**Robot cell for testing, marking and packing solenoid valves**

**Who needs it**
- Valve makers who still test and pack by hand, and want every valve tested and traceable.
- We build it to order for single customers, about 12 a year.

**The valve**
- Body 26 mm across, 66 mm high, 85 g.
- Two opposite nozzles, 10 mm outside, 48 mm tip to tip, 33 mm above the base. Two contact pins below, 8 mm apart.
- Later types may arrive lying on their side.

**What the cell must do**
- Look into both nozzles, test for leaks and test the coil. Leak limit: 1 ml/min at 5 bar.
- Have at least two valves under test at once.
- Mark each good valve permanently and read the mark back.
- Pack at least 28 valves a tray. Trays leave on a conveyor without a door being opened, at 800 to 1,000 mm height.
- Hold at least four test circuits. One person changes a circuit from the front; none over 10 kg.

**Robot**
- Payload 7 kg, for customers' heavier tools.
- Tool face ISO 9409-1-31.5-4-M5.
- We must be able to repair its joints ourselves, from parts bought singly.

**Site**
- Dry factory hall, 400 V three-phase 16 A, air at 6 bar.
- Floor space 4.1 by 2.3 m with doors shut, height 2.4 m, mass 1,300 kg.
- Moved by fork-lift, forks 150 by 50 mm.
- Reach distances to ISO 13857.

**Cost and making**
- Material, bought parts and outside work under 110,000 euros a cell.
- We are a special-machine builder with a machine shop and two fitters. Our router takes sheets up to 1.5 by 3 m. We can't machine a whole frame once it is built.

## Design

**What the brief asks of the machine**

The valve is light, so the arm is sized by the 7 kg rating. I place that load where a gripper's jaws sit: 65 mm ahead of the tool flange and 101 mm off its axis. The flange is 100 mm ahead of the wrist centre, so the load's lever there is √(165² + 101²) = 193 mm. The other hard cases are a very small leak, and a hand reaching in where the trays come out.

**1. An arm that can tip a valve over**

A four-axis arm is cheaper, but it keeps its tool upright, so it can't stand up a valve that arrives lying down. Six axes can. They also turn a nozzle up to a camera that looks down from above the work.

The arm stands near the middle of the deck. The marker's nest lies 987 mm from the first axis, and the camera's view 1,007 mm. The nest holds a valve with its nozzles along the cell's depth. With the hand across the nozzles, the wrist centre is 839 mm out; with the hand along them it would be 934 mm out, beyond reach. A valve bound for the marker must therefore be gripped across its nozzles. At the camera the wrist centre is about as far out. Links of 430 mm and √(465² + 50²) = 468 mm reach 898 mm.

Two grippers sit back to back, so half a turn of the last axis swaps a tested valve for a fresh one. Their 140 N grip suits the valve; a 7 kg load needs another tool.

**2. Joints we can repair**

A complete bought arm would save much work. It loses because we must repair the joints from single parts. Five joints therefore share one cartridge pattern in four sizes: strain wave reducer, frameless motor, brake and encoder on a hollow shaft.

| Joint | 7 kg load alone | Lasting torque |
|---|---|---|
| J2 | 7 × 9.81 × 1.091 = 75 N m | 2.4 × 120 × 0.75 = 216 N m |
| J3 | 7 × 9.81 × 0.661 = 45 N m | 1.4 × 100 × 0.75 = 105 N m |
| J4 | 13 N m | 22 N m, set by the reducer |
| J5 | 13 N m | 0.32 × 100 × 0.75 = 24 N m |
| J6 | 7 × 9.81 × 0.101 = 6.9 N m | 11 N m, set by the reducer |

With the arm's own weight I estimate about 200 N m at J2 and 90 at J3. The next smaller cartridge, at 105 N m, would fail at J2. J1 turns upright and carries no weight torque; it takes the same cartridge as J2.

J2's link hangs on twelve M5 screws on a 72 mm circle. At the 300 N m peak each carries 300 / 0.036 / 12 = 694 N. Friction holds about 0.15 × 6,500 = 975 N, and a dowel helps.

J5 is the exception. The forearm's fork is 102 mm wide, and even the size 17 cartridge is 123 mm long. A flat reducer sits in one cheek, and a 100 W servo drives it by a 1:1 toothed belt. A bearing on a trunnion carries the other side.

**3. Hollow links at twelve a year**

The base, shoulder, upper arm, elbow and forearm are sand cast in A356, then milled on their joint faces. An elbow milled from solid would start as a block of about 360 × 185 × 120 mm, which is 21.6 kg, mostly turned into chips. Die-casting tools would never pay at this volume. Casting asks for 1.5° of draft and walls of 6 mm and more. The covers are printed in PETG, which needs no tooling.

**4. Lines through the arm**

Liners in J1 to J4 keep the cables off the spinning shafts. Only three lines pass J4: one harness, the encoder bus and the tool's air. Clamped close to the joint they would be wrung, so I clamp them 311 mm away, over J3's motor. Turning ±200° then twists them by 200 / 0.311 = 643° a metre. That is hard on a jacketed cable, so the harness is loose, greased cores in a braid. The lines are wear parts.

**5. Finding 1 ml a minute**

With 100 ml of hose and valve, the leak drops the pressure by 100 kPa × 1 / 100 = 1 kPa a minute, or 83 Pa in five seconds. On a gauge sensor spanning 1,100 kPa that is 0.008%. Each circuit therefore compares the valve with a closed 100 ml reference, through a sensor that spans 4 kPa, where 83 Pa is 2%.

Three stations each hold a valve between two sealing heads. Two test for leaks; in the third the air leaves through a flow sensor. Air at 5 bar on a 10 mm nozzle pushes back with 39 N; the cylinder gives 480 N. Lock nuts set the rubber's squeeze to 1 mm of its 5, so the cylinder ends on its own stop and doesn't crush the seal. A contact head rises from below to test the coil.

**6. Test circuits that slide out**

Five boxes at a 400 mm pitch need a strip 2,000 mm long and 440 mm deep. On the deck they would stand where the stations are, so they go underneath, behind the front doors. The price is longer test hoses.

A box holds about 1 m² of 1.9 mm aluminium sheet (5.1 kg), a 0.7 kg valve block and about 1 kg of fittings: some 7 kg. Two screw heads under its floor drop into a rail's slot. Lift it 4 mm and it comes forward. The third box clears the front mullion by 2.5 mm, and by only 0.85 mm at its screw heads. Tolerances of sheet and frame can use that up, so the mullion must move a little to the right. The first clears the open left door by 1.5 mm, but its screw heads stand out 1.65 mm, so it must be eased to the right as it comes out.

Plugs and hoses sit on the boxes' backs, so a box must come 600 mm forward with its lines, onto a trolley, before it can be unplugged. Led straight to its plug, the fifth box's signal cable would be some 500 mm too short. The lines that come from behind therefore hang in loops, and so does the fourth box's test hose, which runs round the third box. The fifth box's cable has the least to spare: from its last tie it needs √(728² + 250² + 91²) = 775 mm, and has some 840.

**7. A tray goes out, a hand can't get in**

The tray has 8 × 4 pockets at a 62 mm pitch. An open finger reaches 25 mm from the valve's axis at its tip; the next nozzle starts at 38 mm. A groove in each row takes the nozzles and sets the valves' angle.

A full tray weighs about 10 kg, which asks some 40 N of the belt at a friction of 0.4. The gearmotor gives 12 / 0.048 = 250 N.

A light curtain would need muting for every tray. I use distance instead. The way in is 105 mm high, for which ISO 13857 asks 850 mm. Side infills and a baffle start the opening 905 mm outside the wall, so the gripper stays over 1,100 mm away.

A slot between deck and front doors is open to the bays below. Left bare, it would be 50 mm wide at the doors' frames and 70 mm at their panes. That too would ask 850 mm, and the sealing heads move some 300 mm from it. A strip of 19 mm plate on the back of each door leaves 50 − 32 = 18 mm at the deck, 5 mm at the pane and 14 mm at its ends. Up to 20 mm, 120 mm is enough. The test hoses still pass, and on the open door the strip stays 11 mm above a lifted test box.

**8. A frame that needs no machining afterwards**

A welded frame would have to be milled after welding, which we can't do. Sawn 45 mm grid profiles, screwed through their faces into their cores, need only a saw and drilling jigs. The 19 mm deck would be 2,200 × 1,775 mm in one piece, too wide for the router, so it has two halves 1,100 mm wide. The arm's riser has its deck screws 264 mm apart; 300 N m puts 300 / 0.264 = 1.1 kN on a pair of M10.

**Making**
- Profiles: 6063-T6, sawn, drilled and tapped in jigs.
- Deck, door strips and panes: routed from 6061-T6 plate and 5 mm polycarbonate.
- Motor cups: seats bored in one chucking, so that motor and bearing share an axis.
- Cabinet, guards and test boxes: laser cut; bent where they have flanges.
- Trays: milled from polyethylene.
- Bought: reducers, motors, brakes, grippers, cylinders, marker axes, camera, pump and controllers.

**Assembly**
1. Build the base frame; fit pump, arm controller and air service unit while it is open.
2. Lay the deck, and set the cabinet on it.
3. Fit the stations, air units, camera, conveyor and marker.
4. Build the arm from its base outward, drawing in the cables.
5. Fit the panes and lower the top rails onto them.
6. Slide in the test boxes, hang the doors, fit the roof and finish the cabling.

For service, the next link comes off first; a ring of screws then releases the whole cartridge. The lines through J4 come out through the elbow and wrist covers.

**Check against the brief**

| Target | Verdict |
|---|---|
| 12 a year | Met in the choice of processes: no hard tooling. The hours that two fitters need for a cell are still to be worked out |
| This valve; later types lying down | Pockets and nests fit this valve; other types need their own, and their moves are to be tested |
| Look into both nozzles | Camera provided; to be tested |
| Leak 1 ml/min at 5 bar | To be tested; the signal is 2% of span |
| Coil test | Provided at each station; to be tested |
| Two valves under test | Met: three, two of them for leaks |
| Mark and read back | Needle marker and reader provided; to be tested. Storing each valve's results under its code, for traceability, isn't in the model yet |
| 28 valves a tray | Met: 32 |
| Trays out with doors shut, 800 to 1,000 mm | Met: belt at 885 mm |
| Four circuits, 10 kg, from the front | Met in number and mass: five, about 7 kg each. The change from the front is to be tested; the lines are long enough to follow a box 600 mm out |
| Payload 7 kg | Not shown: J2 has under 10% in hand, and that on an estimate. Its torque must be worked out from the links' real masses, then tested |
| ISO tool face | Met: four M5 on a 31.5 mm circle, 40 mm boss, 20 mm recess |
| Joint repair in house | Met in buying parts singly. Stators, rotors and their bearings are glued in; a way to release them must be proved |
| Dry hall; 400 V 16 A; air 6 bar | Met: 3.5 kW of 11 kW. Even with both 230 V branches on one phase, that phase carries 9 + 2.6 + 0.6 + 1.1 + 1.2 = 14.5 A. Cylinders are rated at 6 bar |
| 4.1 × 2.3 × 2.4 m | Met: 3.69 × 2.01 × 2.11 m over handles and conveyor |
| 1,300 kg | Estimated 1,150 kg; to be weighed |
| Forks 150 × 50 mm | Met in width: 190 mm. Not shown in height: 52 mm between the loops' floors and the frame's beams leaves 2 mm for tolerances and tilt. The loops, now 34 mm off the floor, must hang lower |
| ISO 13857 | Met at the tray opening, and for the sealing heads at the slot between deck and front doors: at 18 mm wide it needs 120 mm, and they move some 300 mm from it. For the arm it rests on the safe zones, to be tested with its run-on |
| 110,000 euros | Not costed; bolted profiles, sand castings and one joint pattern serve it. The parts list must be priced before an order is taken |

Three more weak spots remain. The lines in J4 will wear; a twisting test must set when they are changed. The arm has no hard stops, so its controller alone limits its travel; stops or safety-rated axis limits must be added. It can reach past the panes, so the controller's safe zones keep the tool 100 mm off panes and roof, and 120 mm off the slot at the deck's front. Before release its run-on with 7 kg must be measured, and the zones' borders and the speeds set so that it surely stops at those distances. Cycle time is open until those speeds and the leak test's settling time are known.

design.py (build123d, millimetres) builds the pieces and their assembly, and ends with product, the parts list, where each made piece names the folder of its shop programs. Its other words: bodies: what moves as one, the first standing still; joins: how the copies of a body hold; joints: a tree, each at 0 in the pose drawn; stops: copies that meet at the end of a range; couples: gears, screws, belts and cables; cables: drawn only; order: each copy with the way it comes from, and how far; show: about six seconds of the product at work; yearly: how many are made in a year; spec: the ratings, loads, sizes and flows of such a product; drives: what moves each axis; tools: tool points with their payload. Part 1 of 6:

FILE: design.py
"""Robot cell that tests, marks and packs solenoid valves: cabin, six-axis arm, stations, test modules and conveyor."""

import functools
import math
from bisect import bisect
from collections import defaultdict, namedtuple
from itertools import accumulate

from build123d import *


# ---------------------------------------------------------------- main sizes
GRID = 45  # profile system 45, slot 10
POST = 2 * GRID
WIDTH, DEPTH, HEIGHT = 2300, 1920, 2080  # cabin
DECK_Z, DECK_T = 790, 19  # top of the deck, its thickness
UNDER_DECK = DECK_Z - DECK_T
EAVES = HEIGHT - GRID  # underside of the top rails

# ---------------------------------------------------------------- standard sizes
PITCH = {3: 0.5, 4: 0.7, 5: 0.8, 6: 1, 8: 1.25, 10: 1.5, 16: 2, 9.73: 0.907}  # 9.73 is G1/8
TAP_DRILL = {3: 2.5, 4: 3.3, 5: 4.2, 6: 5, 8: 6.8, 10: 8.5, 16: 14, 9.73: 8.8}
CLEARANCE = {3: 3.4, 4: 4.5, 5: 5.5, 6: 6.6, 8: 9, 10: 11}
COUNTERBORE = {3: 5.8, 4: 8, 5: 10, 6: 11, 8: 14, 10: 18}
G18, FITTING_H, HOSE = 9.73, 19, 8
CLINCH_NUTS, CLINCH_SHANK = {3: (4.2, 6.35, 1.5), 4: (5.4, 7.9, 2), 6: (8.75, 11.05, 4.1)}, 1.4  # hole, body, height
DOWEL_SLIP = 0.03  # a dowel is tight in one piece and slips in the other
SCREW_LENGTHS = (4, 5, 6, 8, 10, 12, 14, 16, 18, 20, 22, 25, 30, 35, 40, 45, 50, 55, 60, 65, 70, 80, 90, 100)
SCREW_HEADS = {  # diameter, height, key
    "cap": {3: (5.5, 3, 2.5), 4: (7, 4, 3), 5: (8.5, 5, 4), 6: (10, 6, 5), 8: (13, 8, 6), 10: (16, 10, 8)},
    "button": {3: (5.7, 1.65, 2), 4: (7.6, 2.2, 2.5), 5: (9.5, 2.75, 3), 6: (10.5, 3.3, 4), 8: (14, 4.4, 5)},
    "countersunk": {4: (8.96, 2.48, 2.5), 5: (11.2, 3.1, 3), 6: (13.44, 3.72, 4), 8: (17.92, 4.96, 5)},
}
SCREW_NORMS = {"cap": "ISO4762", "button": "ISO7380", "countersunk": "ISO10642"}
SLOT_W, SLOT_LIP, SLOT_ROOM, SLOT_DEPTH = 10, 4.5, 20.6, 12.5  # the profiles' T-slot
NUT_L, NUT_W, NUT_B, NUT_BEVEL, NUT_NECK = 19.5, 9.8, 6, 2.5, 2.5  # hammer nut for slot 10

UP, DOWN, RIGHT, LEFT, BACK, FRONT = (0, 0, 1), (0, 0, -1), (1, 0, 0), (-1, 0, 0), (0, 1, 0), (0, -1, 0)
ON_FLOOR = (Align.CENTER, Align.CENTER, Align.MIN)
HANGING = (Align.CENTER, Align.CENTER, Align.MAX)

ANODISED, WHITE, PALE, GREY, GREEN = "aluminium", "#f2f2f4 paint", "#d3d3cd paint", "#a9abb3 paint", "#14a06c plastic"
ALUMINIUM, SHEET_STEEL = "aluminium 6061-T6", "steel DC01"

# ---------------------------------------------------------------- the parts list and what fastens it
# A screw, pin or fitting that is placed gives its holes to the pieces that it passes, so each hole's place stands once.
Bore = namedtuple("Bore", "kind at along d depth")  # kind: clear, blind, flat, sink, tap, tap through, ream
PIECES, SCREWS, PINS, PORTS, PREFITTED = {}, {}, {}, {}, {}
PLACES, HOLES, BODIES = defaultdict(list), defaultdict(list), defaultdict(list)
JOINS, JOINTS, STOPS, COUPLES, DRIVES, TOOLS, CABLES = [], [], [], [], [], [], []


def made(name, material, finish, **more):
    """Enters a piece that the shop makes in the parts list."""
    PIECES[name] = {"folder": name.lower().replace(" ", "_"), "material": material, "finish": finish, **more}
    return lambda function: function


def bought(name, sold_as, material, finish, grams=None, **more):
    """Enters a standard part or a unit in the parts list."""
    PIECES[name] = {"bought": sold_as, "material": material, "finish": finish, **({"grams": grams} if grams else {}), **more}
    return lambda function: function


def xyz(vector):
    return [round(v, 4) + 0.0 for v in vector]


def aim(point, z=UP, x=None):
    """A place at point whose z axis looks along z."""
    return Plane(point, z_dir=z, x_dir=x or (BACK if abs(z[0]) > 0.9 else RIGHT)).location


def heading(place, way=UP):
    return (place * Pos(*way)).position - place.position


def ring(pcd, count, z=0, start=0, way=UP):
    turns = [math.radians(start + 360 * k / count) for k in range(count)]
    return [aim((pcd / 2 * math.cos(a), pcd / 2 * math.sin(a), z), way) for a in turns]


def grid(xs, ys, z=0, way=UP):
    return [aim((x, y, z), way) for x in xs for y in ys]


def both(v):
    return (-v, v)


def piece_of(copy):
    return copy.rpartition("-")[0]


def place_of(copy):
    return PLACES[piece_of(copy)][int(copy.rpartition("-")[2]) - 1]


def standard_length(wanted):
    return min(SCREW_LENGTHS, key=lambda length: abs(length - wanted))


class Bench:
    """A frame of reference in which copies are placed, in the order in which they are fitted."""

    def __init__(self, at=Location(), body="frame", steps=None, way_in=()):
        self.at, self.body, self.steps, self.way_in = at, body, [] if steps is None else steps, way_in

    def on(self, at=Location(), body=None):
        """The same work, seen from another place or for another body."""
        return Bench(self.at * at, body or self.body, self.steps, self.way_in)

    def reached(self, *moves):
        """The same work, for pieces that make these further moves to get clear of what is there."""
        return Bench(self.at, self.body, self.steps, moves)

    def aside(self, at=Location(), body=None):
        """A group that is built on a bench of its own."""
        return Bench(self.at * at, body or self.body)

    def point(self, *point):
        return xyz((self.at * Pos(*point)).position)

    def way(self, way):
        return xyz(heading(self.at, way))

    def place(self, piece, at=Location(), body=None):
        PLACES[piece].append(self.at * at)
        BODIES[body or self.body].append(copy := f"{piece}-{len(PLACES[piece])}")
        return copy

    def step(self, copies, way=UP, travel=100, **more):
        first = xyz(Vector(self.way(way)).normalized() * travel)
        self.steps.append({"put": list(copies), **({"path": [first, *map(list, self.way_in)]} if self.way_in else {"from": self.way(way), "travel": travel}), **more})
        return copies

    def put(self, piece, at=Location(), way=UP, travel=100, body=None):
        return self.step([self.place(piece, at, body)], way, travel)[0]

    def put_all(self, piece, places, way=UP, travel=100):
        return self.step([self.place(piece, at) for at in places], way, travel)

    def fit(self, group, name, way=UP, travel=100, **more):
        self.steps.append({"group": name, "steps": group.steps})
        self.step(["@" + name], way, travel, **more)

    def put_sheet(self, piece, at=Location(), way=UP, travel=100):
        """A sheet whose nuts and unions are fitted to it before it goes in."""
        group = self.aside()
        copy = group.put(piece, at)
        PREFITTED[copy] = group.steps
        self.fit(group, f"fitted {copy}", way, travel)
        return copy

    def beforehand(self, sheet):
        return Bench(self.at, self.body, PREFITTED[sheet])

    def thread(self, into, at, size, depth, thick=None):
        """A tapped hole, right through if thick is given; sheet that is thinner than the screw gets a clinch nut."""
        if thick and thick < size:
            self.hole(into, "clear", at, CLINCH_NUTS[size][0], thick)
            JOINS.append([self.beforehand(into).put(f"Clinch nut {size}", at * aim((0, 0, -thick), DOWN), heading(at, DOWN), 8), into, "press"])
        else:
            self.hole(into, "tap through" if thick else "tap", at, size, thick or depth)

    def hole(self, copy, kind, at, d, depth):
        """A hole in that copy's piece, from at down its -z."""
        own = place_of(copy).inverse() * self.at * at
        bore = Bore(kind, tuple(round(v, 3) + 0.0 for v in own.position), tuple(xyz(heading(own, DOWN))), d, round(depth, 2))
        if bore not in HOLES[piece_of(copy)]:
            HOLES[piece_of(copy)].append(bore)

    def screws(self, size, spots, through, into=None, sunk=0, head="cap", length=None, thick=None, tapped=None, travel=None):
        """Screws at spots on the outer face. through: (copy, thickness) from the head down; into: the copy that is tapped, right through if thick is given."""
        grip = sum(t for _, t in through)
        if thick and thick < size:
            length = min(n for n in SCREW_LENGTHS if n >= grip - sunk + thick + CLINCH_NUTS[size][2] - 0.5)
        length = length or standard_length(grip - sunk + min(1.75 * size, thick or 99))
        name = f"{head.capitalize()} screw M{size}x{length}"
        SCREWS[name], PIECES[name] = (head, size, length), {"bought": f"{SCREW_NORMS[head]} M{size}x{length}"}
        for spot in spots:
            if sunk:
                self.hole(through[0][0], "flat", spot, COUNTERBORE[size], sunk)
            if head == "countersunk":
                self.hole(through[0][0], "sink", spot, round(SCREW_HEADS[head][size][0] + 0.04, 1), 0)
            for (copy, t), above in zip(through, accumulate((t for _, t in through), initial=0)):
                if copy:
                    self.hole(copy, "clear", spot * Pos(0, 0, -above), CLEARANCE[size], t)
            if into:
                self.thread(into, spot * Pos(0, 0, -grip), size, tapped or math.ceil(length - (grip - sunk) + 1.5 * PITCH[size]), thick)
        return self.put_all(name, [spot * Pos(0, 0, -sunk) for spot in spots], heading(spots[0]), travel or length + sunk + 5)

    def slot_nuts(self, size, spots):
        """Hammer nuts under spots on a profile's face; a spot's x runs along the slot."""
        for spot in spots:
            self.turn_in(f"Hammer nut M{size}", spot * Pos(0, 0, -SLOT_LIP))

    def turn_in(self, piece, at):
        """A hammer head goes into a slot, and is turned a quarter under its lips."""
        return self.step([self.place(piece, at)], heading(at), 15, turn={"at": self.point(*at.position), "axis": self.way(heading(at)), "angle": 90})[0]

    def slot_screws(self, size, spots, copy, grip, sunk=0, head="cap", travel=None):
        length = min(n for n in SCREW_LENGTHS if n >= grip - sunk + SLOT_LIP - NUT_NECK + max(0.95 * size, 5.9))
        return self.screws(size, [spot * Pos(0, 0, grip) for spot in spots], [(copy, grip)], sunk=sunk, head=head, length=length, travel=travel)

    def on_slots(self, piece, at, size, spots, grip, sunk=0, head="cap", travel=60):
        """A piece whose z = 0 lies on a profile, with nuts and screws at spots in its own frame."""
        spots = [at * spot for spot in spots]
        self.slot_nuts(size, spots)
        copy = self.put(piece, at, heading(at), travel)
        self.slot_screws(size, spots, copy, grip, sunk, head)
        return copy

    def on_face(self, piece, at, size, spots, grip, into, travel=60, **screw):
        """A piece whose z = 0 lies on another, screwed into it."""
        copy = self.put(piece, at, heading(at), travel)
        self.screws(size, [at * spot * Pos(0, 0, grip) for spot in spots], [(copy, grip)], into, **screw)
        return copy

    def pins(self, d, length, spots, into, deep):
        """Dowels pressed deep into reamed holes."""
        name = f"Dowel {d}x{length}"
        PINS[name], PIECES[name] = (d, length), {"bought": f"ISO2338 {d}x{length}"}
        pins = self.put_all(name, [spot * Pos(0, 0, -deep) for spot in spots], heading(spots[0]), deep + 5)
        for pin, spot in zip(pins, spots):
            self.hole(into, "ream", spot, d, deep + 1)
            JOINS.append([pin, into, "press"])

    def joint(self, name, kind, moves, at=(0, 0, 0), axis=UP, on=None, **more):
        JOINTS.append({"name": name, "type": kind, "on": on or self.body, "moves": moves, "at": self.point(*at), "axis": self.way(axis), **more})

    def via(self, point, way, body=None):
        """A point on a cable's way."""
        return [body or self.body, self.point(*point), self.way(way)]


def cable(d, finish, *points):
    CABLES.append({"d": d, "finish": finish, "through": list(points)})


def drill_size(bore):
    return TAP_DRILL[bore.d] if bore.kind.startswith("tap") else round(bore.d - (0.2 if bore.d <= 13 else 0.5), 1) if bore.kind == "ream" else bore.d


def drilled_depth(bore):
    """The full-diameter depth of the drill under a blind thread or reamed hole."""
    return bore.depth + (round(2 * PITCH[bore.d], 1) if bore.kind == "tap" else 0.6)


def drill(piece):
    """The hole feature of a piece: all holes that its screws, pins and fittings ask for."""
    tools = []
    for bore in HOLES[piece]:
        plane = Plane(bore.at, z_dir=bore.along)
        if bore.kind == "sink":
            tools.append(Solid.make_cone(bore.d / 2, 0.5, bore.d / 2 - 0.5, plane))
            continue
        tools.append(Solid.make_cylinder(bore.d / 2, bore.depth, plane))
        if bore.kind in ("tap", "ream") and "folder" in PIECES[piece]:
            tools.append(Solid.make_cylinder(drill_size(bore) / 2, drilled_depth(bore), plane))
    if tools:
        add(tools, mode=Mode.SUBTRACT)


def threads(piece):
    tapped = [b for b in HOLES[piece] if b.kind.startswith("tap")]
    return [{"male": False, "d": b.d, "pitch": PITCH[b.d], "from": list(b.at), "to": xyz(Vector(b.at) + Vector(b.along) * b.depth)} for b in tapped]


def copies(piece, shape):
    return [at * shape for at in PLACES[piece]]


def turned(outline):
    """Revolves an outline of (radius, z) about z."""
    with BuildPart() as solid:
        with BuildSketch(Plane.XZ):
            Polygon(*outline, align=None)
        revolve(axis=Axis.Z)
    return solid.part


def block(x, y, z, radius=0):
    """A box between two limits on each axis, with its upright edges rounded."""
    with BuildPart() as solid:
        with BuildSketch(Plane.XY.offset(z[0])):
            with Locations((sum(x) / 2, sum(y) / 2)):
                RectangleRounded(x[1] - x[0], y[1] - y[0], radius) if radius else Rectangle(x[1] - x[0], y[1] - y[0])
        extrude(amount=z[1] - z[0])
    return solid.part


def rod(d, low, high, bore=0, at=Location()):
    """A round bar or tube along z."""
    r, inner = d / 2, bore / 2
    return at * turned([(inner, low), (r, low), (r, high), (inner, high)])


# ---------------------------------------------------------------- standard parts
def make_screw(head, size, length):
    d, high, key = SCREW_HEADS[head][size]
    r, tip = size / 2, min(0.12 * size, 0.6)
    top = {
        "cap": [(r, 0), (d / 2, 0), (d / 2, high), (0, high)],
        "button": [(r, 0), (d / 2, 0), (d / 2, 0.15 * high), (0.4 * d, 0.65 * high), (0.64 * key, high), (0, high)],
        "countersunk": [(r, -high), (d / 2, 0), (0, 0)],
    }[head]
    with BuildPart() as screw:
        add(turned([(0, -length), (r - tip, -length), (r, tip - length), *top]))
        with BuildSketch(Plane.XY.offset(top[-1][1])):
            RegularPolygon(key / 2, 6, major_radius=False)
        extrude(amount=-0.55 * high, mode=Mode.SUBTRACT)
    return screw.part


def make_dowel(d, length):
    return turned([(0, 0), (0.4 * d, 0), (d / 2, 0.1 * d), (d / 2, length - 0.1 * d), (0.4 * d, length), (0, length)])


for _size in (4, 5, 6, 8):
    bought(f"Hammer nut M{_size}", f"hammer nut for profile 45, slot 10, M{_size}, steel", "mild steel", "zinc steel", 8,
           threads=[{"male": False, "d": _size, "pitch": PITCH[_size], "from": [0, 0, NUT_NECK], "to": [0, 0, -NUT_B]}])


def make_hammer_nut(size):
    with BuildPart() as nut:
        with BuildSketch(Plane.YZ):
            Polygon((-NUT_L / 2, 0), (-NUT_L / 2, NUT_BEVEL - NUT_B), (NUT_BEVEL - NUT_L / 2, -NUT_B), (NUT_L / 2 - NUT_BEVEL, -NUT_B), (NUT_L / 2, NUT_BEVEL - NUT_B), (NUT_L / 2, 0), align=None)
        extrude(amount=NUT_W / 2, both=True)
        Cylinder(NUT_L / 2, 2 * NUT_B, mode=Mode.INTERSECT)  # round ends, so that it turns in the slot
        Cylinder(NUT_W / 2, NUT_NECK, align=ON_FLOOR)
        Hole(size / 2)
    return nut.part


for _size, (_, _, _high) in CLINCH_NUTS.items():
    bought(f"Clinch nut {_size}", f"self-clinching nut M{_size} with knurled shank, for sheet from 1.4 mm, hardened steel", "steel", "zinc steel",
           threads=[{"male": False, "d": _size, "pitch": PITCH[_size], "from": [0, 0, -CLINCH_SHANK], "to": [0, 0, _high]}])


def clinch_nut(size):
    hole, body, high = CLINCH_NUTS[size]
    return turned([(size / 2, -CLINCH_SHANK), (hole / 2 + 0.02, -CLINCH_SHANK), (hole / 2 + 0.02, 0), (body / 2, 0), (body / 2, high), (size / 2, high)])


BEARINGS = {6801: (12, 21, 5), 6803: (17, 26, 5), 6805: (25, 37, 7), 6807: (35, 47, 7), 6808: (40, 52, 7), 6002: (15, 32, 9), 6004: (20, 42, 12)}
BEARING_PRESS, BEARING_BOND = 0.01, 0.03
for _number, (_bore, _outside, _width) in BEARINGS.items():
    for _ring in ("inner", "outer"):
        _sold_as = f"thin section bearing {_bore} x {_outside} x {_width}, radial" if _number in (6807, 6808) else f"BEARING {_number}"
        bought(f"Bearing {_number} {_ring} ring", _sold_as, "bearing steel", "bright steel")


def bearing_seats(number, bonded=False):
    """Journal, bore and width for a bearing. Its rings are pressed against shoulders, or bonded with retaining compound."""
    (bore, outside, width), play = BEARINGS[number], BEARING_BOND if bonded else -BEARING_PRESS
    return bore - play, outside + play, width


def make_bearing_ring(number, which):
    bore, outside, width = BEARINGS[number]
    split = bore + 0.32 * (outside - bore)
    return rod(split, 0, width, bore) if which == "inner" else rod(outside, 0, width, split + 0.1)


def fit_bearing(bench, number, at, inner_body, outer_body, way=UP, travel=30):
    rings = [bench.place(f"Bearing {number} inner ring", at, inner_body), bench.place(f"Bearing {number} outer ring", at, outer_body)]
    return bench.step(rings, way, travel)


@bought("Push-in fitting", "push-in air fitting, straight, G1/8 with sealing ring, for 8 mm tube", "brass", "brass", 11, threads=[{"male": True, "d": G18, "pitch": PITCH[G18], "from": [0, 0, 0], "to": [0, 0, -6]}])
def make_push_in_fitting():
    with BuildPart() as plug:
        add(turned([(2.25, -6), (G18 / 2, -6), (G18 / 2, 0), (6.8, 0), (6.8, 16.5), (5.5, 16.5), (5.5, FITTING_H), (HOSE / 2, FITTING_H), (HOSE / 2, 2), (2.25, 2)]))
        with BuildSketch():
            RegularPolygon(7, 6, major_radius=False)
            Circle(5, mode=Mode.SUBTRACT)
        extrude(amount=5)
    return plug.part


def fitting(bench, at, into, piece="Push-in fitting", depth=8, travel=15):
    """Screws a part with a G1/8 nose into a port."""
    bench.hole(into, "tap", at, G18, depth)
    return bench.put(piece, at, heading(at), travel)


UNION_THREADS, UNION_NUT_H = {4: 12, HOSE: 16}, 4  # tube: fine thread
for _tube, _thread in UNION_THREADS.items():
    bought(f"Bulkhead union {_tube}", f"push-in bulkhead union for {_tube} mm tube on both sides, M{_thread} x 1", "brass", "nickel", 4 * _tube,
           threads=[{"male": True, "d": _thread, "pitch": 1, "from": [0, 0, 0], "to": [0, 0, -14]}])
    bought(f"Bulkhead nut {_tube}", f"thin nut M{_thread} x 1", "brass", "nickel", threads=[{"male": False, "d": _thread, "pitch": 1, "from": [0, 0, 0], "to": [0, 0, UNION_NUT_H]}])


def bulkhead_nut(tube):
    with BuildPart() as nut:
        with BuildSketch():
            RegularPolygon(UNION_THREADS[tube] / 2 + 1.5, 6, major_radius=False)
            Circle(UNION_THREADS[tube] / 2, mode=Mode.SUBTRACT)
        extrude(amount=UNION_NUT_H)
    return nut.part


def bulkhead_union(tube):
    r, bore = UNION_THREADS[tube] / 2, tube / 2
    with BuildPart() as union:
        add(turned([(bore, -17), (bore + 1.5, -17), (bore + 1.5, -14), (r, -14), (r, 11), (bore + 1.5, 11), (bore + 1.5, 14), (bore, 14), (bore, -0.5), (bore - 0.8, -0.5), (bore - 0.8, -2.5), (bore, -2.5)]))
        add(bulkhead_nut(tube))
    return union.part


def bulkhead(bench, tube, at, sheet, thick):
    """Leads a hose through a sheet."""
    bench.hole(sheet, "clear", at, UNION_THREADS[tube] + 0.5, thick)
    bench.beforehand(sheet).put(f"Bulkhead union {tube}", at, heading(at), 25)
    bench.beforehand(sheet).put(f"Bulkhead nut {tube}", at * aim((0, 0, -thick), DOWN), heading(at, DOWN), 25)


Fold = namedtuple("Fold", "t r x y flanges window")  # thickness, inner radius, outer sizes of the base, {side: height}, (x, y, corner) of an opening
SIDES = {"+x": 0, "+y": 90, "-x": 180, "-y": 270}
FOLDS = {}


def folding(name, material, finish, t, r, x, y, flanges, window=None):
    FOLDS[name] = Fold(t, r, x, y, flanges, window)
    made(name, material, finish)


def flat_limits(fold):
    """The part of the base that stays flat."""
    return [tuple(sign * (size / 2 - (fold.r + fold.t) * (mark + axis in fold.flanges)) for sign, mark in ((-1, "-"), (1, "+"))) for axis, size in (("x", fold.x), ("y", fold.y))]


def folded(piece):
    """A sheet whose flanges are bent up from a base on z = 0."""
    fold = FOLDS[piece]
    (x, y), outer = flat_limits(fold), fold.r + fold.t
    with BuildPart() as sheet:
        add(block(x, y, (0, fold.t)))
        if fold.window:
            add(block(both(fold.window[0] / 2), both(fold.window[1] / 2), (0, fold.t), fold.window[2]), mode=Mode.SUBTRACT)
        for side, high in fold.flanges.items():
            root, (low, top) = {"+x": (x[1], y), "-x": (-x[0], (-y[1], -y[0])), "+y": (y[1], (-x[1], -x[0])), "-y": (-y[0], x)}[side]
            with BuildSketch(Plane.XZ.offset(-top), mode=Mode.PRIVATE) as section:
                with BuildLine():
                    bend = CenterArc((root, outer), outer, -90, 90)
                    inner = CenterArc((root, outer), fold.r, -90, 90)
                    Polyline(bend @ 1, (root + outer, high), (root + fold.r, high), inner @ 1)
                    Line(inner @ 0, bend @ 0)
                make_face()
            add(Rot(0, 0, SIDES[side]) * extrude(section.sketch, top - low, dir=FRONT, mode=Mode.PRIVATE))
        drill(piece)
    return sheet.part


STOCKS = {}


def stock(name, material, finish, w, h, length):
    """A sawn length of flat bar (w x h) or, with h = 0, of round bar; it stands on z = 0."""
    STOCKS[name] = (w, h, length)
    made(name, material, finish)


def sawn(piece):
    w, h, length = STOCKS[piece]
    with BuildPart() as bar:
        Box(w, h, length, align=ON_FLOOR) if h else Cylinder(w / 2, length, align=ON_FLOOR)
        drill(piece)
    return bar.part


PLATES = {}


def plate(name, material, finish, x, y, t, corner=4):
    """A flat plate, cut by laser."""
    PLATES[name] = (x, y, t, corner)
    made(name, material, finish)


def cut_plate(piece):
    x, y, t, corner = PLATES[piece]
    with BuildPart() as sheet:
        add(block(both(x / 2), both(y / 2), (0, t), corner))
        drill(piece)
    return sheet.part


# ================================================================ cabin
CORE_D, CORNER_VOID, SKIN = 6.8, 7, 2.5  # the profiles' core hole (for M8) and their hollows
HOLLOW, BUTT_SCREW = GRID - SLOT_ROOM - 2 * SKIN, 55  # a rail is held by M8 screws in its cores
CLEAR_Z, FOOT_PLATE_T = 76, 16  # room under the cabin
POST_Z = CLEAR_Z + FOOT_PLATE_T
FRONT_RAIL_Z = 110
FLOOR_Z = POST_Z + POST  # top of the side rails and floor beams
DECK_BEAMS_Y, FLOOR_BEAMS_Y = (620, 860, 1150, 1620), (620, 1300, 1650)
DECK_X, DECK_Y, DECK_SEAM, DECK_NOTCH = (50, WIDTH - 50), (95, DEPTH - 50), 1150, 5
MODULES, MODULE_PITCH, UPRIGHT_X, UPRIGHT_Y, SHELF_Z = 5, 400, 100, 100, 356
SHELF_RAILS_Y, SHELF_LEGS_X = (UPRIGHT_Y + GRID, 430), (200, 1130, 2060)
BAY_UPRIGHT_Y, BAY_RAIL_Z = 475, 370
FRONT_MULLION_X, LEFT_MULLIONS_Y, CROSS_BARS_Z = 1270, (965, 1437), (1160, 1525)
RIGHT_MULLION_Y, REAR_MULLIONS_X = (DEPTH - GRID) / 2, (733, 1421)
FORKS_X, FORK = (725, 1555), (203.2, 76.2, 6.35, 45)  # box section 8 x 3 inch: width, height, wall; length
PANE_T, PANE_GAP, BLOCK = 5, 3, (28, 22, 26)  # clamp block: length, thickness, height
PANE_PLAY = (2, 3)  # a pane stands on its bottom blocks, with room to grow in width and height
DOOR_GAP, FRONT_HINGES_Z, FRONT_HANDLE_Z, SIDE_HINGES_Z, SIDE_HANDLE_Z = 4, (330, 1118, 1905), 1118, (930, 1403, 1876), 1410
HINGE_L, HINGE_W, HINGE_T, HINGE_AXIS, KNUCKLE, DOOR_SWING = 48, 40, 6, 9, 14, 90
HANDLE_SPAN, HANDLE_H, HANDLE_W = 117, 44, 20
DOOR_STRIP = (32, 15)  # it narrows the slot at the deck's front edge: depth behind the door's frame, and of the tongue toward its pane
SWITCH, TARGET_T = (88, 40, 36), 5  # door switch: length, depth, height
ROOF_T, STIFFENER = 3.04, (80, 25)  # 11 gauge; the channel that carries the seam from above
STOP_BUTTON_Z, STOP_BOX = 1265, (68, 27, 53)  # width, height of the base, of the lid
LAMP, LAMP_X, LAMP_Z, SIDE_LAMP_Z = (600, 42, 50), 930, 1995, 1700  # length, width, height
LAMP_BRACKET, BUTTON_BOX, BUTTON_BOX_Z = (30, 95, 6.35), (150, 68, 50), 1360
PENDANT, PENDANT_HOLDER, PENDANT_Z = (80, 150, 260, 44), (130, 90, 56), 1200  # grip, head, length, thickness
GREEN_STRIP = (100, 1300, 15, 50)  # from x, to x, thickness, height
BARS, LIMITS, PANES, DOOR_STRIPS = {}, {}, {}, {}


@functools.cache
def profile_section(w, h):
    """A slotted profile of w x h: a core and its slots for each square of the grid."""
    xs, ys = ([GRID * (k - (n - 1) / 2) for k in range(n)] for n in (w // GRID, h // GRID))
    lip, room, floor = SLOT_W / 2, SLOT_ROOM / 2, SLOT_DEPTH
    half = [(lip, -1), (lip, SLOT_LIP), (room, SLOT_LIP), (room, floor - 3), (room - 3, floor)]
    faces = [((x, -h / 2), 0) for x in xs] + [((x, h / 2), 180) for x in xs] + [((-w / 2, y), -90) for y in ys] + [((w / 2, y), 90) for y in ys]
    with BuildSketch() as section:
        RectangleRounded(w, h, 3)
        with Locations(*[Location(at, turn) for at, turn in faces]):
            Polygon(*half, *[(-u, v) for u, v in half[::-1]], align=None, mode=Mode.SUBTRACT)
        with Locations(*[(x, y) for x in xs for y in ys]):
            Circle(CORE_D / 2, mode=Mode.SUBTRACT)
        with GridLocations(w - CORNER_VOID - 2 * SKIN, h - CORNER_VOID - 2 * SKIN, 2, 2):
            Rectangle(CORNER_VOID, CORNER_VOID, mode=Mode.SUBTRACT)
        if h > GRID:
            Rectangle(w - 2 * SKIN, HOLLOW, mode=Mode.SUBTRACT)
        if w > GRID:
            Rectangle(HOLLOW, h - 2 * SKIN, mode=Mode.SUBTRACT)
    return section.sketch


def profile(piece):
    w, h, length = BARS[piece]
    with BuildPart() as bar:
        extrude(profile_section(w, h), length)
        drill(piece)
    return bar.part


def span(low, size=GRID):
    return (low, low + size)


def about(middle, size=GRID):
    return (middle - size / 2, middle + size / 2)


def bar(bench, piece, x, y, z, way=UP, travel=120, spin=0):
    """A length of profile between these limits."""
    limits = [sorted(x), sorted(y), sorted(z)]
    sizes = [high - low for low, high in limits]
    thin, wide, long = sorted(range(3), key=lambda k: round(sizes[k]))
    BARS[piece] = (round(sizes[thin]), round(sizes[wide]), round(sizes[long], 1))
    made(piece, "aluminium 6063-T6", ANODISED)
    axes = (RIGHT, BACK, UP)
    start = [limits[k][0] if k == long else sum(limits[k]) / 2 for k in range(3)]
    copy = bench.put(piece, aim(start, axes[long], axes[thin]) * Rot(0, 0, spin), way, travel)
    LIMITS[copy] = (limits, long)
    return copy


def butt(bench, rail, *hosts, keep=lambda p: True):
    """Screws a rail's ends to the profiles that it butts on, through them and into its cores."""
    limits, long = LIMITS[rail]
    for host in hosts:
        low, high = LIMITS[host][0][long]
        side = 1 if low > sum(limits[long]) / 2 else -1
        lines = [[high if side > 0 else low] if k == long else [limits[k][0] + GRID * (n + 0.5) for n in range(round((limits[k][1] - limits[k][0]) / GRID))] for k in range(3)]
        spots = [aim(p, [side * (k == long) for k in range(3)]) for p in ((x, y, z) for x in lines[0] for y in lines[1] for z in lines[2]) if keep(p)]
        seat = SLOT_DEPTH if round(high - low) == GRID else GRID + HOLLOW / 2  # the head bears on the slot's floor, or on the far wall of the hollow
        for spot in spots:
            bench.hole(host, "clear", spot, COUNTERBORE[8], seat - 7)
            bench.hole(host, "clear", spot, CLEARANCE[8], high - low)
        bench.screws(8, [spot * Pos(0, 0, -seat) for spot in spots], [(None, high - low - seat)], rail, length=BUTT_SCREW, travel=BUTT_SCREW + seat + 5)


def outer_x(p):
    return min(p[0], WIDTH - p[0]) < GRID


def outer_y(p):
    return min(p[1], DEPTH - p[1]) < GRID


def pane(piece):
    width, height = PANES[piece]
    with BuildPart() as sheet:
        with BuildSketch():
            RectangleRounded(width, height, 4)
        extrude(amount=PANE_T)
    return sheet.part


@bought("Pane clamp block", "pane clamp block with quarter-turn hammer foot for slot 10, clamps 5 mm panes, glass-filled polyamide", "PA6-GF30", "black plastic", 16)
def make_pane_clamp_block():
    length, thick, high = BLOCK
    with BuildPart() as clip:
        add(block(both(NUT_W / 2), both(NUT_L / 2), (-SLOT_LIP - 4, -SLOT_LIP)))  # the foot, which hooks under both lips
        add(rod(NUT_L, -SLOT_DEPTH, 0), mode=Mode.INTERSECT)
        add(rod(NUT_W - 0.2, -SLOT_LIP, 0))
        add(block(both(length / 2), both(thick / 2), (0, high), 3))
        add(block(both(length), both(PANE_T / 2), (PANE_GAP, high)), mode=Mode.SUBTRACT)
    return clip.part


def glaze(bench, piece, x, z):
    """A pane slides down between its clamp blocks, in an opening of a wall that lies from y = 0 to GRID. Gives it with the places of its top blocks."""
    (x0, x1), (z0, z1), y = sorted(x), z, GRID / 2
    PANES[piece] = (x1 - x0 - 2 * PANE_GAP - PANE_PLAY[0], z1 - z0 - 2 * PANE_GAP - PANE_PLAY[1])
    made(piece, "PC", "clear")
    count = 4 if z1 - z0 > 1500 else 3 if z1 - z0 > 1000 else 2
    along_x, along_z = (x0 + 100, x1 - 100), [z0 + 110 + k * (z1 - z0 - 220) / (count - 1) for k in range(count)]
    spots = [aim((u, y, z0)) for u in along_x] + [aim((u, y, v), inward, UP) for u, inward in ((x0, RIGHT), (x1, LEFT)) for v in along_z]
    clips = [bench.turn_in("Pane clamp block", spot) for spot in spots]
    sheet = bench.put(piece, aim(((x0 + x1) / 2, y + PANE_T / 2, (z0 + z1 - PANE_PLAY[1]) / 2), FRONT), UP, HEIGHT - z0 + 20)
    JOINS.extend([clip, sheet, "clamp"] for clip in clips)
    return sheet, [bench.at * aim((u, y, z1), DOWN) for u in along_x]


def head_rail(bench, piece, x, y, z, panes, travel=120):
    """A rail that comes down on panes with their top blocks."""
    if not panes:
        return bar(bench, piece, x, y, z, UP, travel)
    group = bench.aside()
    rail = bar(group, piece, x, y, z)
    PREFITTED[rail] = group.steps
    JOINS.extend([group.turn_in("Pane clamp block", bench.at.inverse() * spot), sheet, "clamp"] for sheet, spots in panes for spot in spots)
    bench.fit(group, f"{rail} with blocks", UP, travel)
    return rail


HINGE = "profile hinge 45, die-cast zinc, with a stop at 90 degrees"


def hinge_leaf(side):
    return block(sorted((side * (KNUCKLE / 2 + 0.5), side * HINGE_W)), both(HINGE_L / 2), (0, HINGE_T), 2)


def along_y(x, z):
    return aim((x, 0, z), BACK)


@bought("Hinge frame leaf", HINGE, "zinc", "#c4c8cc paint", 75)
def make_hinge_frame_leaf():
    with BuildPart() as leaf:
        add(hinge_leaf(-1))
        for y in ((-HINGE_L / 2, -HINGE_L / 4), (HINGE_L / 4, HINGE_L / 2)):
            add(rod(KNUCKLE, *y, at=along_y(0, HINGE_AXIS)))
            add(block((-KNUCKLE, -2), y, (0, HINGE_T)))
        add(rod(6, -HINGE_L / 2, HINGE_L / 2, at=along_y(0, HINGE_AXIS)))
        add(block((-KNUCKLE, -5), (HINGE_L / 2 - 4, HINGE_L / 2 + 6), (0, HINGE_AXIS + 12)))
        add(block((-KNUCKLE, HINGE_AXIS), (HINGE_L / 2 + 0.5, HINGE_L / 2 + 6), (HINGE_AXIS + 5, HINGE_AXIS + 12)))  # the finger that the open door meets
        drill("Hinge frame leaf")
    return leaf.part


@bought("Hinge door leaf", HINGE, "zinc", "#c4c8cc paint", 60)
def make_hinge_door_leaf():
    y = both(HINGE_L / 4 - 0.05)
    with BuildPart() as leaf:
        add(hinge_leaf(1))
        add(rod(KNUCKLE, *y, at=along_y(0, HINGE_AXIS)))
        add(block((2, KNUCKLE), y, (0, HINGE_T)))
        add(rod(6.1, -HINGE_L, HINGE_L, at=along_y(0, HINGE_AXIS)), mode=Mode.SUBTRACT)
        drill("Hinge door leaf")
    return leaf.part


@bought("Bow handle", "bow handle, polyamide, holes 117 apart", "PA6-GF30", "black plastic", 62)
def make_bow_handle():
    with BuildPart() as bow:
        with BuildSketch(Plane.XZ) as side:
            Rectangle(HANDLE_SPAN + 20, HANDLE_H, align=(Align.CENTER, Align.MIN))
            Rectangle(HANDLE_SPAN - 20, HANDLE_H - 14, align=(Align.CENTER, Align.MIN), mode=Mode.SUBTRACT)
            fillet(side.vertices().group_by(Axis.Y)[-1], 18)
            fillet([v for v in side.vertices() if abs(v.Y - HANDLE_H + 14) < 0.01], 9)
        extrude(amount=HANDLE_W / 2, both=True)
        drill("Bow handle")
    return bow.part


@bought("Door switch", "safety door switch with 500 N guard locking and a 30 N latching magnet, 24 V, two channels", "PA6-GF30", "black plastic", 320)
def make_door_switch():
    length, deep, high = SWITCH
    with BuildPart() as switch:
        add(block(both(length / 2), (-deep / 2 + 2.5, deep / 2), (0, high), 3))
        drill("Door switch")
    return switch.part


@bought("Door switch target", "coded armature plate for the safety door switch", "mild steel", "zinc steel", 90)
def make_door_switch_target():
    with BuildPart() as plate:
        add(block(both(SWITCH[0] / 2), both(15), (0, TARGET_T), 3))
        drill("Door switch target")
    return plate.part


def door_strip(piece):
    """z = 0 lies on the back of the door's frame, y runs along the door; the tongue reaches in between the stiles."""
    half, (deep, tongue) = DOOR_STRIPS[piece] / 2, DOOR_STRIP
    long, short = half - 10, half - GRID - 5
    with BuildPart() as strip:
        with BuildSketch(Plane.YZ) as side:
            Polygon((-long, 0), (-short, 0), (-short, -tongue), (short, -tongue), (short, 0), (long, 0), (long, deep), (-long, deep), align=None)
            fillet([v for v in side.vertices() if abs(v.Y) < 0.01 and abs(v.X) < long - 1], 4)
        extrude(amount=DECK_T / 2, both=True)
        drill(piece)
    return strip.part


def door(wall, name, hinge_x, free_x, low, hinges_z, handle_z, infill=None, rail=None, **joint):
    """A door in the opening from hinge_x to free_x of a wall whose outer face is y = 0. It is glazed, unless infill closes it.
    With rail, its switch is screwed to that top rail before this comes down."""
    hand, body = math.copysign(1, free_x - hinge_x), name.lower()
    x0, x1, z0, z1, y = hinge_x + hand * DOOR_GAP, free_x - hand * DOOR_GAP, low + DOOR_GAP, EAVES - DOOR_GAP, (0, GRID)
    inside, tall = (x0 + hand * GRID, x1 - hand * GRID), "Tall" if z1 - z0 > 1500 else "Short"
    leaf = wall.aside(body=body)
    sill = bar(leaf, f"{name} rail", inside, y, span(z0))
    stiles = [bar(leaf, f"{tall} door stile", x, y, (z0, z1), (out, 0, 0), 30, spin=90 + 90 * out) for x, out in (((x0, inside[0]), -hand), ((inside[1], x1), hand))]
    butt(leaf, sill, *stiles)
    panes = [] if infill else [glaze(leaf, f"{name} pane", inside, (z0 + GRID, z1 - GRID))]
    butt(leaf, head_rail(leaf, f"{name} rail", inside, y, span(z1 - GRID), panes), *stiles)
    if infill:
        infill(leaf)
    leaf.on_slots("Bow handle", aim((x1 - hand * GRID / 2, 0, handle_z), FRONT, UP), 6, grid(both(HANDLE_SPAN / 2), [0]), HANDLE_H, sunk=HANDLE_H - 10)
    if tall == "Tall":  # a front door passes the deck's edge
        strip, wide = f"{name} strip", abs(x1 - x0)
        DOOR_STRIPS[strip] = wide
        made(strip, ALUMINIUM, ANODISED)
        leaf.on_slots(strip, aim(((x0 + x1) / 2, GRID, UNDER_DECK + DECK_T / 2), BACK, UP), 5, grid([0], both((wide - GRID) / 2)), DOOR_STRIP[0], sunk=DOOR_STRIP[0] - 8)
    switch_x = x1 - hand * 110
    target = leaf.on_slots("Door switch target", aim((switch_x, GRID, z1 - GRID / 2), BACK), 5, grid(both(30), [0]), TARGET_T, head="countersunk")
    switch = (wall.beforehand(rail) if rail else wall).on_slots("Door switch", aim((switch_x, 1.5 * GRID, EAVES), DOWN, LEFT), 5, grid(both(30), [0]), SWITCH[2], sunk=SWITCH[2] - 8, travel=20)
    PORTS[name] = wall.via((switch_x, 1.5 * GRID + SWITCH[1] / 2, EAVES - 12), FRONT)
    wall.fit(leaf, name, FRONT, 100)
    axis_x, reach = hinge_x + hand * DOOR_GAP / 2, (GRID + DOOR_GAP) / 2
    for z in hinges_z:
        at = aim((axis_x, 0, z), FRONT, (hand, 0, 0))
        fixed, moving = ([at * Pos(side * reach, 0, 0) * Rot(0, 0, 90)] for side in (-1, 1))
        wall.slot_nuts(8, fixed)
        wall.on(body=body).slot_nuts(8, moving)
        leaves = wall.step([wall.place("Hinge frame leaf", at), wall.place("Hinge door leaf", at, body)], FRONT, 40)
        wall.slot_screws(8, fixed, leaves[0], HINGE_T, head="countersunk")
        wall.on(body=body).slot_screws(8, moving, leaves[1], HINGE_T, head="countersunk")
    # swung by hand; shut, it is held by the magnet of its switch, and locked while the cell runs
    wall.joint(body, "hinge", body, (axis_x, -HINGE_AXIS, hinges_z[1]), (0, 0, -hand), range=[0, DOOR_SWING], holds_by="hand", **joint)
    STOPS.extend([{"joint": body, "at": 0, "between": [target, switch]}, {"joint": body, "at": DOOR_SWING, "between": [stiles[0], leaves[0]]}])


@made("Foot plate", ALUMINIUM, ANODISED)
def make_foot_plate():
    with BuildPart() as plate:
        add(block(both(POST / 2), both(POST / 2), (0, FOOT_PLATE_T), 3))
        drill("Foot plate")
    return plate.part


def levelling_foot(size, base, high, stud):
    key = {8: 13, 16: 24}[size]
    with BuildPart() as foot:
        add(turned([(0, 0), (base / 2, 0), (base / 2, 0.22 * high), (0.45 * base, 0.34 * high), (0.16 * base, 0.6 * high), (size / 2, 0.65 * high), (size / 2, high + stud), (0, high + stud)]))
        with BuildSketch(Plane.XY.offset(high)):
            RegularPolygon(key / 2, 6, major_radius=False)
        extrude(amount=-0.23 * high)
    return foot.part


def male(size, low, high):
    return [{"male": True, "d": size, "pitch": PITCH[size], "from": [0, 0, low], "to": [0, 0, high]}]


@bought("Cabin foot", "machine foot M16 x 80, steel base 90, rubber pad, 1000 kg", "mild steel", "zinc steel", 520, threads=male(16, 36, 116))
def make_cabin_foot():
    return levelling_foot(16, 90, 36, 80)


NUTS = {8: (13, 6.8), 16: (24, 8)}
PIECES["Lock nut M8"], PIECES["Lock nut M16"] = {"bought": "ISO4032 M8"}, {"bought": "ISO4035 M16"}


def make_lock_nut(size, nuts=NUTS):
    key, high = nuts[size]
    with BuildPart() as nut:
        with BuildSketch():
            RegularPolygon(key / 2, 6, major_radius=False)
            Circle(size / 2, mode=Mode.SUBTRACT)
        extrude(amount=high)
    return nut.part


def stand_on(bench, foot, size, x, y, z, into, depth, through=False):
    """A levelling foot with its lock nut, under the face at z."""
    group = bench.aside()
    group.put(foot, Pos(x, y, 0))
    group.put(f"Lock nut M{size}", Pos(x, y, z - NUTS[size][1]), UP, 70)
    bench.hole(into, "tap through" if through else "tap", aim((x, y, z), DOWN), size, depth)
    bench.fit(group, f"foot under {into}", DOWN, 60)


@made("Fork loop", "mild steel S235", "black paint")
def make_fork_loop():
    width, high, wall, length = FORK
    with BuildPart() as loop:
        with BuildSketch():
            RectangleRounded(width, high, 2 * wall)
            RectangleRounded(width - 2 * wall, high - 2 * wall, wall, mode=Mode.SUBTRACT)
        extrude(amount=length / 2, both=True)
        drill("Fork loop")
    return loop.part


def base_frame(cell):
    """Posts, rails and beams up to the deck, with the shelf of the test modules."""
    left, right, front, rear = (0, POST), (WIDTH - POST, WIDTH), (0, POST), (DEPTH - POST, DEPTH)
    across, along, low, high = (POST, WIDTH - POST), (POST, DEPTH - POST), span(POST_Z, POST), span(UNDER_DECK - POST, POST)
    posts, sills, rails = {}, {}, {}
    for side, x, outer in (("left", left, (0, GRID)), ("right", right, span(WIDTH - GRID))):
        for end, y in (("Front", front), ("Rear", rear)):
            post = posts[end, side] = bar(cell, f"{end} {side} post", x, y, (POST_Z, HEIGHT))
            middle = (sum(x) / 2, sum(y) / 2)
            sole = cell.on_face("Foot plate", aim((*middle, POST_Z), DOWN), 8, grid(both(GRID / 2), both(GRID / 2)), FOOT_PLATE_T, post, head="countersunk", length=30, tapped=GRID / 2)
            stand_on(cell, "Cabin foot", 16, *middle, CLEAR_Z, sole, FOOT_PLATE_T, through=True)
        sills[side] = bar(cell, f"{side.capitalize()} bottom rail", x, along, low)
        rails[side] = bar(cell, f"{side.capitalize()} deck rail", x, along, high)
        for rail in (sills[side], rails[side]):
            butt(cell, rail, posts["Front", side], posts["Rear", side], keep=outer_x)
    upright = bar(cell, "Bay upright", (0, GRID), span(BAY_UPRIGHT_Y), (low[1], high[0]), LEFT)
    butt(cell, upright, sills["left"], rails["left"])
    butt(cell, bar(cell, "Bay rail", (0, GRID), (POST, BAY_UPRIGHT_Y), span(BAY_RAIL_Z), LEFT), posts["Front", "left"], upright)
    for end, y in (("Front", (0, GRID)), ("Rear", span(DEPTH - GRID))):
        rails[end] = bar(cell, f"{end} bottom rail", across, y, span(FRONT_RAIL_Z, POST))
        butt(cell, rails[end], posts[end, "left"], posts[end, "right"])
        for x in FORKS_X:
            spots = [aim((x + dx, sum(y) / 2, FRONT_RAIL_Z), DOWN) for dx in both(60)]
            cell.slot_nuts(8, spots)
            loop = cell.put("Fork loop", aim((x, sum(y) / 2, FRONT_RAIL_Z - FORK[1] / 2), FRONT), DOWN, 30)
            cell.slot_screws(8, spots, loop, FORK[2], head="button")
            for spot in spots:
                cell.hole(loop, "clear", spot * Pos(0, 0, FORK[1]), 16, FORK[2])  # for the screw and its driver
    carrier = bar(cell, "Upright beam", across, span(UPRIGHT_Y, POST), low)
    shelf_beam = bar(cell, "Shelf beam", across, span(SHELF_RAILS_Y[1]), low)
    butt(cell, carrier, *sills.values(), keep=lambda p: (p[1] < UPRIGHT_Y + GRID) == (p[2] < POST_Z + GRID))
    for beam in [shelf_beam] + [bar(cell, "Cross beam", across, about(y), low) for y in FLOOR_BEAMS_Y]:
        butt(cell, beam, *sills.values())
    for y, beam in zip(SHELF_RAILS_Y, (carrier, shelf_beam)):
        legs = [bar(cell, "Shelf leg", about(x), span(y), (FLOOR_Z, SHELF_Z - GRID)) for x in SHELF_LEGS_X]
        shelf = bar(cell, "Shelf rail", (UPRIGHT_X, UPRIGHT_X + MODULES * MODULE_PITCH + GRID), span(y), span(SHELF_Z - GRID))
        for leg in legs:
            butt(cell, leg, beam, shelf)
    for k in range(MODULES + 1):
        butt(cell, bar(cell, "Module upright", span(UPRIGHT_X + k * MODULE_PITCH), span(UPRIGHT_Y), (FLOOR_Z, UNDER_DECK)), carrier)
    return posts, rails


@functools.cache
def deck_outline(side):
    """One half of the deck, notched for the rear post."""
    x = (DECK_X[0], DECK_SEAM) if side == "left" else (DECK_SEAM, DECK_X[1])
    with BuildSketch() as outline:
        with Locations((sum(x) / 2, sum(DECK_Y) / 2)):
            RectangleRounded(x[1] - x[0], DECK_Y[1] - DECK_Y[0], 3)
        with Locations((0 if side == "left" else WIDTH, DEPTH)):
            RectangleRounded(2 * (POST + DECK_NOTCH), 2 * (POST + DECK_NOTCH), 10, mode=Mode.SUBTRACT)
    return outline.sketch


def deck_plate(side):
    with BuildPart() as plate:
        extrude(deck_outline(side), -DECK_T)
        drill(f"{side.capitalize()} deck plate")
    return plate.part


@made("Left deck plate", ALUMINIUM, ANODISED)
def make_left_deck_plate():
    return deck_plate("left")


@made("Right deck plate", ALUMINIUM, ANODISED)
def make_right_deck_plate():
    return deck_plate("right")


def deck_at(x):
    return "Left deck plate-1" if x < DECK_SEAM else "Right deck plate-1"


def on_deck(cell, piece, x, y, size, spots, grip, turn=0, **screw):
    return cell.on_face(piece, Pos(x, y, DECK_Z) * Rot(0, 0, turn), size, spots, grip, deck_at(x), thick=DECK_T, **screw)


def column(cell, piece, x, y, top):
    """A profile that stands on the deck, screwed from below where no rail is in the way."""
    post = bar(cell, piece, x, y, (DECK_Z, top))
    xs, ys = ([low + GRID * (n + 0.5) for n in range(round((high - low) / GRID))] for low, high in (x, y))
    cell.screws(8, grid([u for u in xs if u < WIDTH - POST], ys, UNDER_DECK, DOWN), [(deck_at(x[0]), DECK_T)], post, length=40, travel=2 * POST)
    return post


stock("Deck edge strip", "HDPE", GREEN, *GREEN_STRIP[2:], GREEN_STRIP[1] - GREEN_STRIP[0])

def deck(cell, posts, rails):
    across, high = (POST, WIDTH - POST), span(UNDER_DECK - POST, POST)
    for y in DECK_BEAMS_Y:
        butt(cell, bar(cell, "Cross beam", across, about(y), high), rails["left"], rails["right"])
    rails["rear"] = bar(cell, "Rear deck rail", across, (DEPTH - POST, DEPTH), high)
    butt(cell, rails["rear"], posts["Rear", "left"], posts["Rear", "right"], keep=outer_y)
    for side, edge_x, seam_x in (("Left", 1.5 * GRID, DECK_SEAM - 30), ("Right", WIDTH - 1.5 * GRID, DECK_SEAM + 30)):
        spots = [aim((edge_x, y, UNDER_DECK), UP, BACK) for y in (140, 740, 1700)] + grid([seam_x], (*DECK_BEAMS_Y, DEPTH - 1.5 * GRID), UNDER_DECK)
        cell.slot_nuts(8, spots)
        plate = cell.put(f"{side} deck plate", Pos(0, 0, DECK_Z), UP, HEIGHT - UNDER_DECK + 20)
        cell.slot_screws(8, spots, plate, DECK_T, sunk=9)
    for k in range(MODULES + 1):
        x = UPRIGHT_X + k * MODULE_PITCH + GRID / 2
        cell.screws(8, [Pos(x, UPRIGHT_Y + GRID / 2, DECK_Z)], [(deck_at(x), DECK_T)], f"Module upright-{k + 1}", sunk=9, length=30)
    x0, x1, thick, high = GREEN_STRIP
    y = DECK_Y[0] + thick / 2
    strip = cell.put("Deck edge strip", aim((x0, y, DECK_Z + high / 2), RIGHT))
    for x in (x0 + 80, (x0 + x1) / 2, x1 - 40):
        cell.screws(5, [Pos(x, y, DECK_Z + high)], [(strip, high)], deck_at(x), sunk=20, thick=DECK_T)


plate("Roof sheet", "aluminium 5052-H32", "#e9dcd0 paint", WIDTH / 2, DEPTH, ROOF_T)
folding("Roof stiffener", SHEET_STEEL, GREY, ROOF_T, 3, STIFFENER[0], DEPTH - 100, dict.fromkeys(("+x", "-x"), STIFFENER[1]))
STOP_STATION = "emergency stop switch with mushroom button in a yellow box, two opening contacts, 24 V, turn to release"


@bought("Stop button base", STOP_STATION, "ABS", "#303236 plastic", 71)
def make_stop_button_base():
    width, base, _ = STOP_BOX
    with BuildPart() as box:
        add(block(both(width / 2), both(width / 2), (0, base), 6))
        add(block(both(width / 2 - 2.5), both(width / 2 - 2.5), (2.5, base), 4), mode=Mode.SUBTRACT)
        add(rod(8, 0, width, at=aim((0, 0, base / 2), LEFT)), mode=Mode.SUBTRACT)  # cable entry
        add(block(both(15), both(15), (2.5, base - 1), 2))  # contact block
        drill("Stop button base")
    return box.part


@bought("Stop button lid", STOP_STATION, "ABS", "yellow plastic", 54)
def make_stop_button_lid():
    width, base, lid = STOP_BOX
    with BuildPart() as box:
        add(block(both(width / 2), both(width / 2), (base, lid), 6))
        add(block(both(width / 2 - 2.5), both(width / 2 - 2.5), (base, lid - 2.5), 4), mode=Mode.SUBTRACT)
        add(rod(29.5, lid, lid + 11))
    return box.part


@bought("Stop button head", STOP_STATION, "PA6", "red plastic", 14)
def make_stop_button_head():
    low = STOP_BOX[2] + 11
    return turned([(0, low), (11, low), (11, low + 9), (20, low + 11), (20, low + 21), (16, low + 26), (0, low + 28)])


@bought("LED bar", "LED machine lamp 24 V 18 W, 600 long", "aluminium", "#f4f4f8 plastic", 900)
def make_led_bar():
    length, width, high = LAMP
    with BuildPart() as lamp:
        with BuildSketch(Plane.YZ) as section:
            Rectangle(width, high, align=(Align.CENTER, Align.MIN))
            fillet(section.vertices().group_by(Axis.Y)[-1], 16)
        extrude(amount=length / 2, both=True)
        add(block(both(length / 2 + 22), both(12), (0, 4), 4))
        drill("LED bar")
    return lamp.part


plate("Lamp bracket", ALUMINIUM, ANODISED, *LAMP_BRACKET)


@bought("Button box", "control station with lit buttons for start, reset and door release and a key switch for the mode, 24 V", "ABS", "#3a3c42 plastic", 340)
def make_button_box():
    length, width, high = BUTTON_BOX
    with BuildPart() as box:
        add(block(both(length / 2), both(width / 2), (0, high), 6))
        add(block(both(length / 2 + 14), both(12), (0, 4), 4))
        with Locations((0, 0, high)), GridLocations(34, 0, 4, 1):
            Cylinder(14, 6, align=ON_FLOOR)
            Cylinder(10, 8, align=ON_FLOOR)
        drill("Button box")
    return box.part


@bought("Teach pendant", "teach pendant with three-position enabling switch, stop button and brake release key, 24 V, 8 m cable", "ABS", "#2c2e33 plastic", 900)
def make_teach_pendant():
    grip, head, length, thick = PENDANT
    with BuildPart() as pendant:  # x runs up from the end of its grip
        add(block((0, length / 2 + 20), both(grip / 2), (0, thick), 8))
        add(block((length / 2 + 10, length), both(head / 2), (0, thick), 14))
        add(block((length / 2 + 25, length - 35), both(head / 2 - 15), (thick - 1.5, thick)), mode=Mode.SUBTRACT)  # screen
        add(rod(30, length, length + 22, at=aim((0, head / 2 - 32, thick / 2), RIGHT)))  # stop button
    return pendant.part


@bought("Pendant holder", "wall pocket for the teach pendant", "ABS", "#2c2e33 plastic", 180)
def make_pendant_holder():
    length, width, high = PENDANT_HOLDER
    with BuildPart() as pocket:
        add(block((-4, length - 4), both(width / 2), (0, high), 2))
        add(block((-24, length + 20), both(width / 2), (0, 4), 4))
        add(block((0, length + 30), both(PENDANT[0] / 2 + 1), (8, 9 + PENDANT[3])), mode=Mode.SUBTRACT)
        add(block((-5, length), both(8), (20, high)), mode=Mode.SUBTRACT)  # lets the cable out
        drill("Pendant holder")
    return pocket.part


def controls(cell):
    """What is worked from outside the guard: stop button, button box and teach pendant."""
    at = aim((0, GRID, STOP_BUTTON_Z), LEFT, UP)
    cell.on_slots("Stop button base", at, 4, [Pos(20, GRID / 2, 0), Pos(-20, -GRID / 2, 0)], 2.5, head="button")
    cell.step([cell.place("Stop button lid", at), cell.place("Stop button head", at)], LEFT, 30)
    cell.on_slots("Button box", aim((0, LEFT_MULLIONS_Y[1] + GRID / 2, BUTTON_BOX_Z), LEFT, UP), 4, grid(both(BUTTON_BOX[0] / 2 + 7), [0]), 4, head="button")
    at = aim((WIDTH, DEPTH - GRID, PENDANT_Z), RIGHT, UP)
    holder = cell.on_slots("Pendant holder", at, 5, [Pos(-14, -GRID / 2, 0), Pos(PENDANT_HOLDER[0] + 10, GRID / 2, 0)], 4, head="button")
    JOINS.append([cell.put("Teach pendant", at * Pos(0, 0, 8), UP, PENDANT_HOLDER[0] + 10), holder, "rests"])
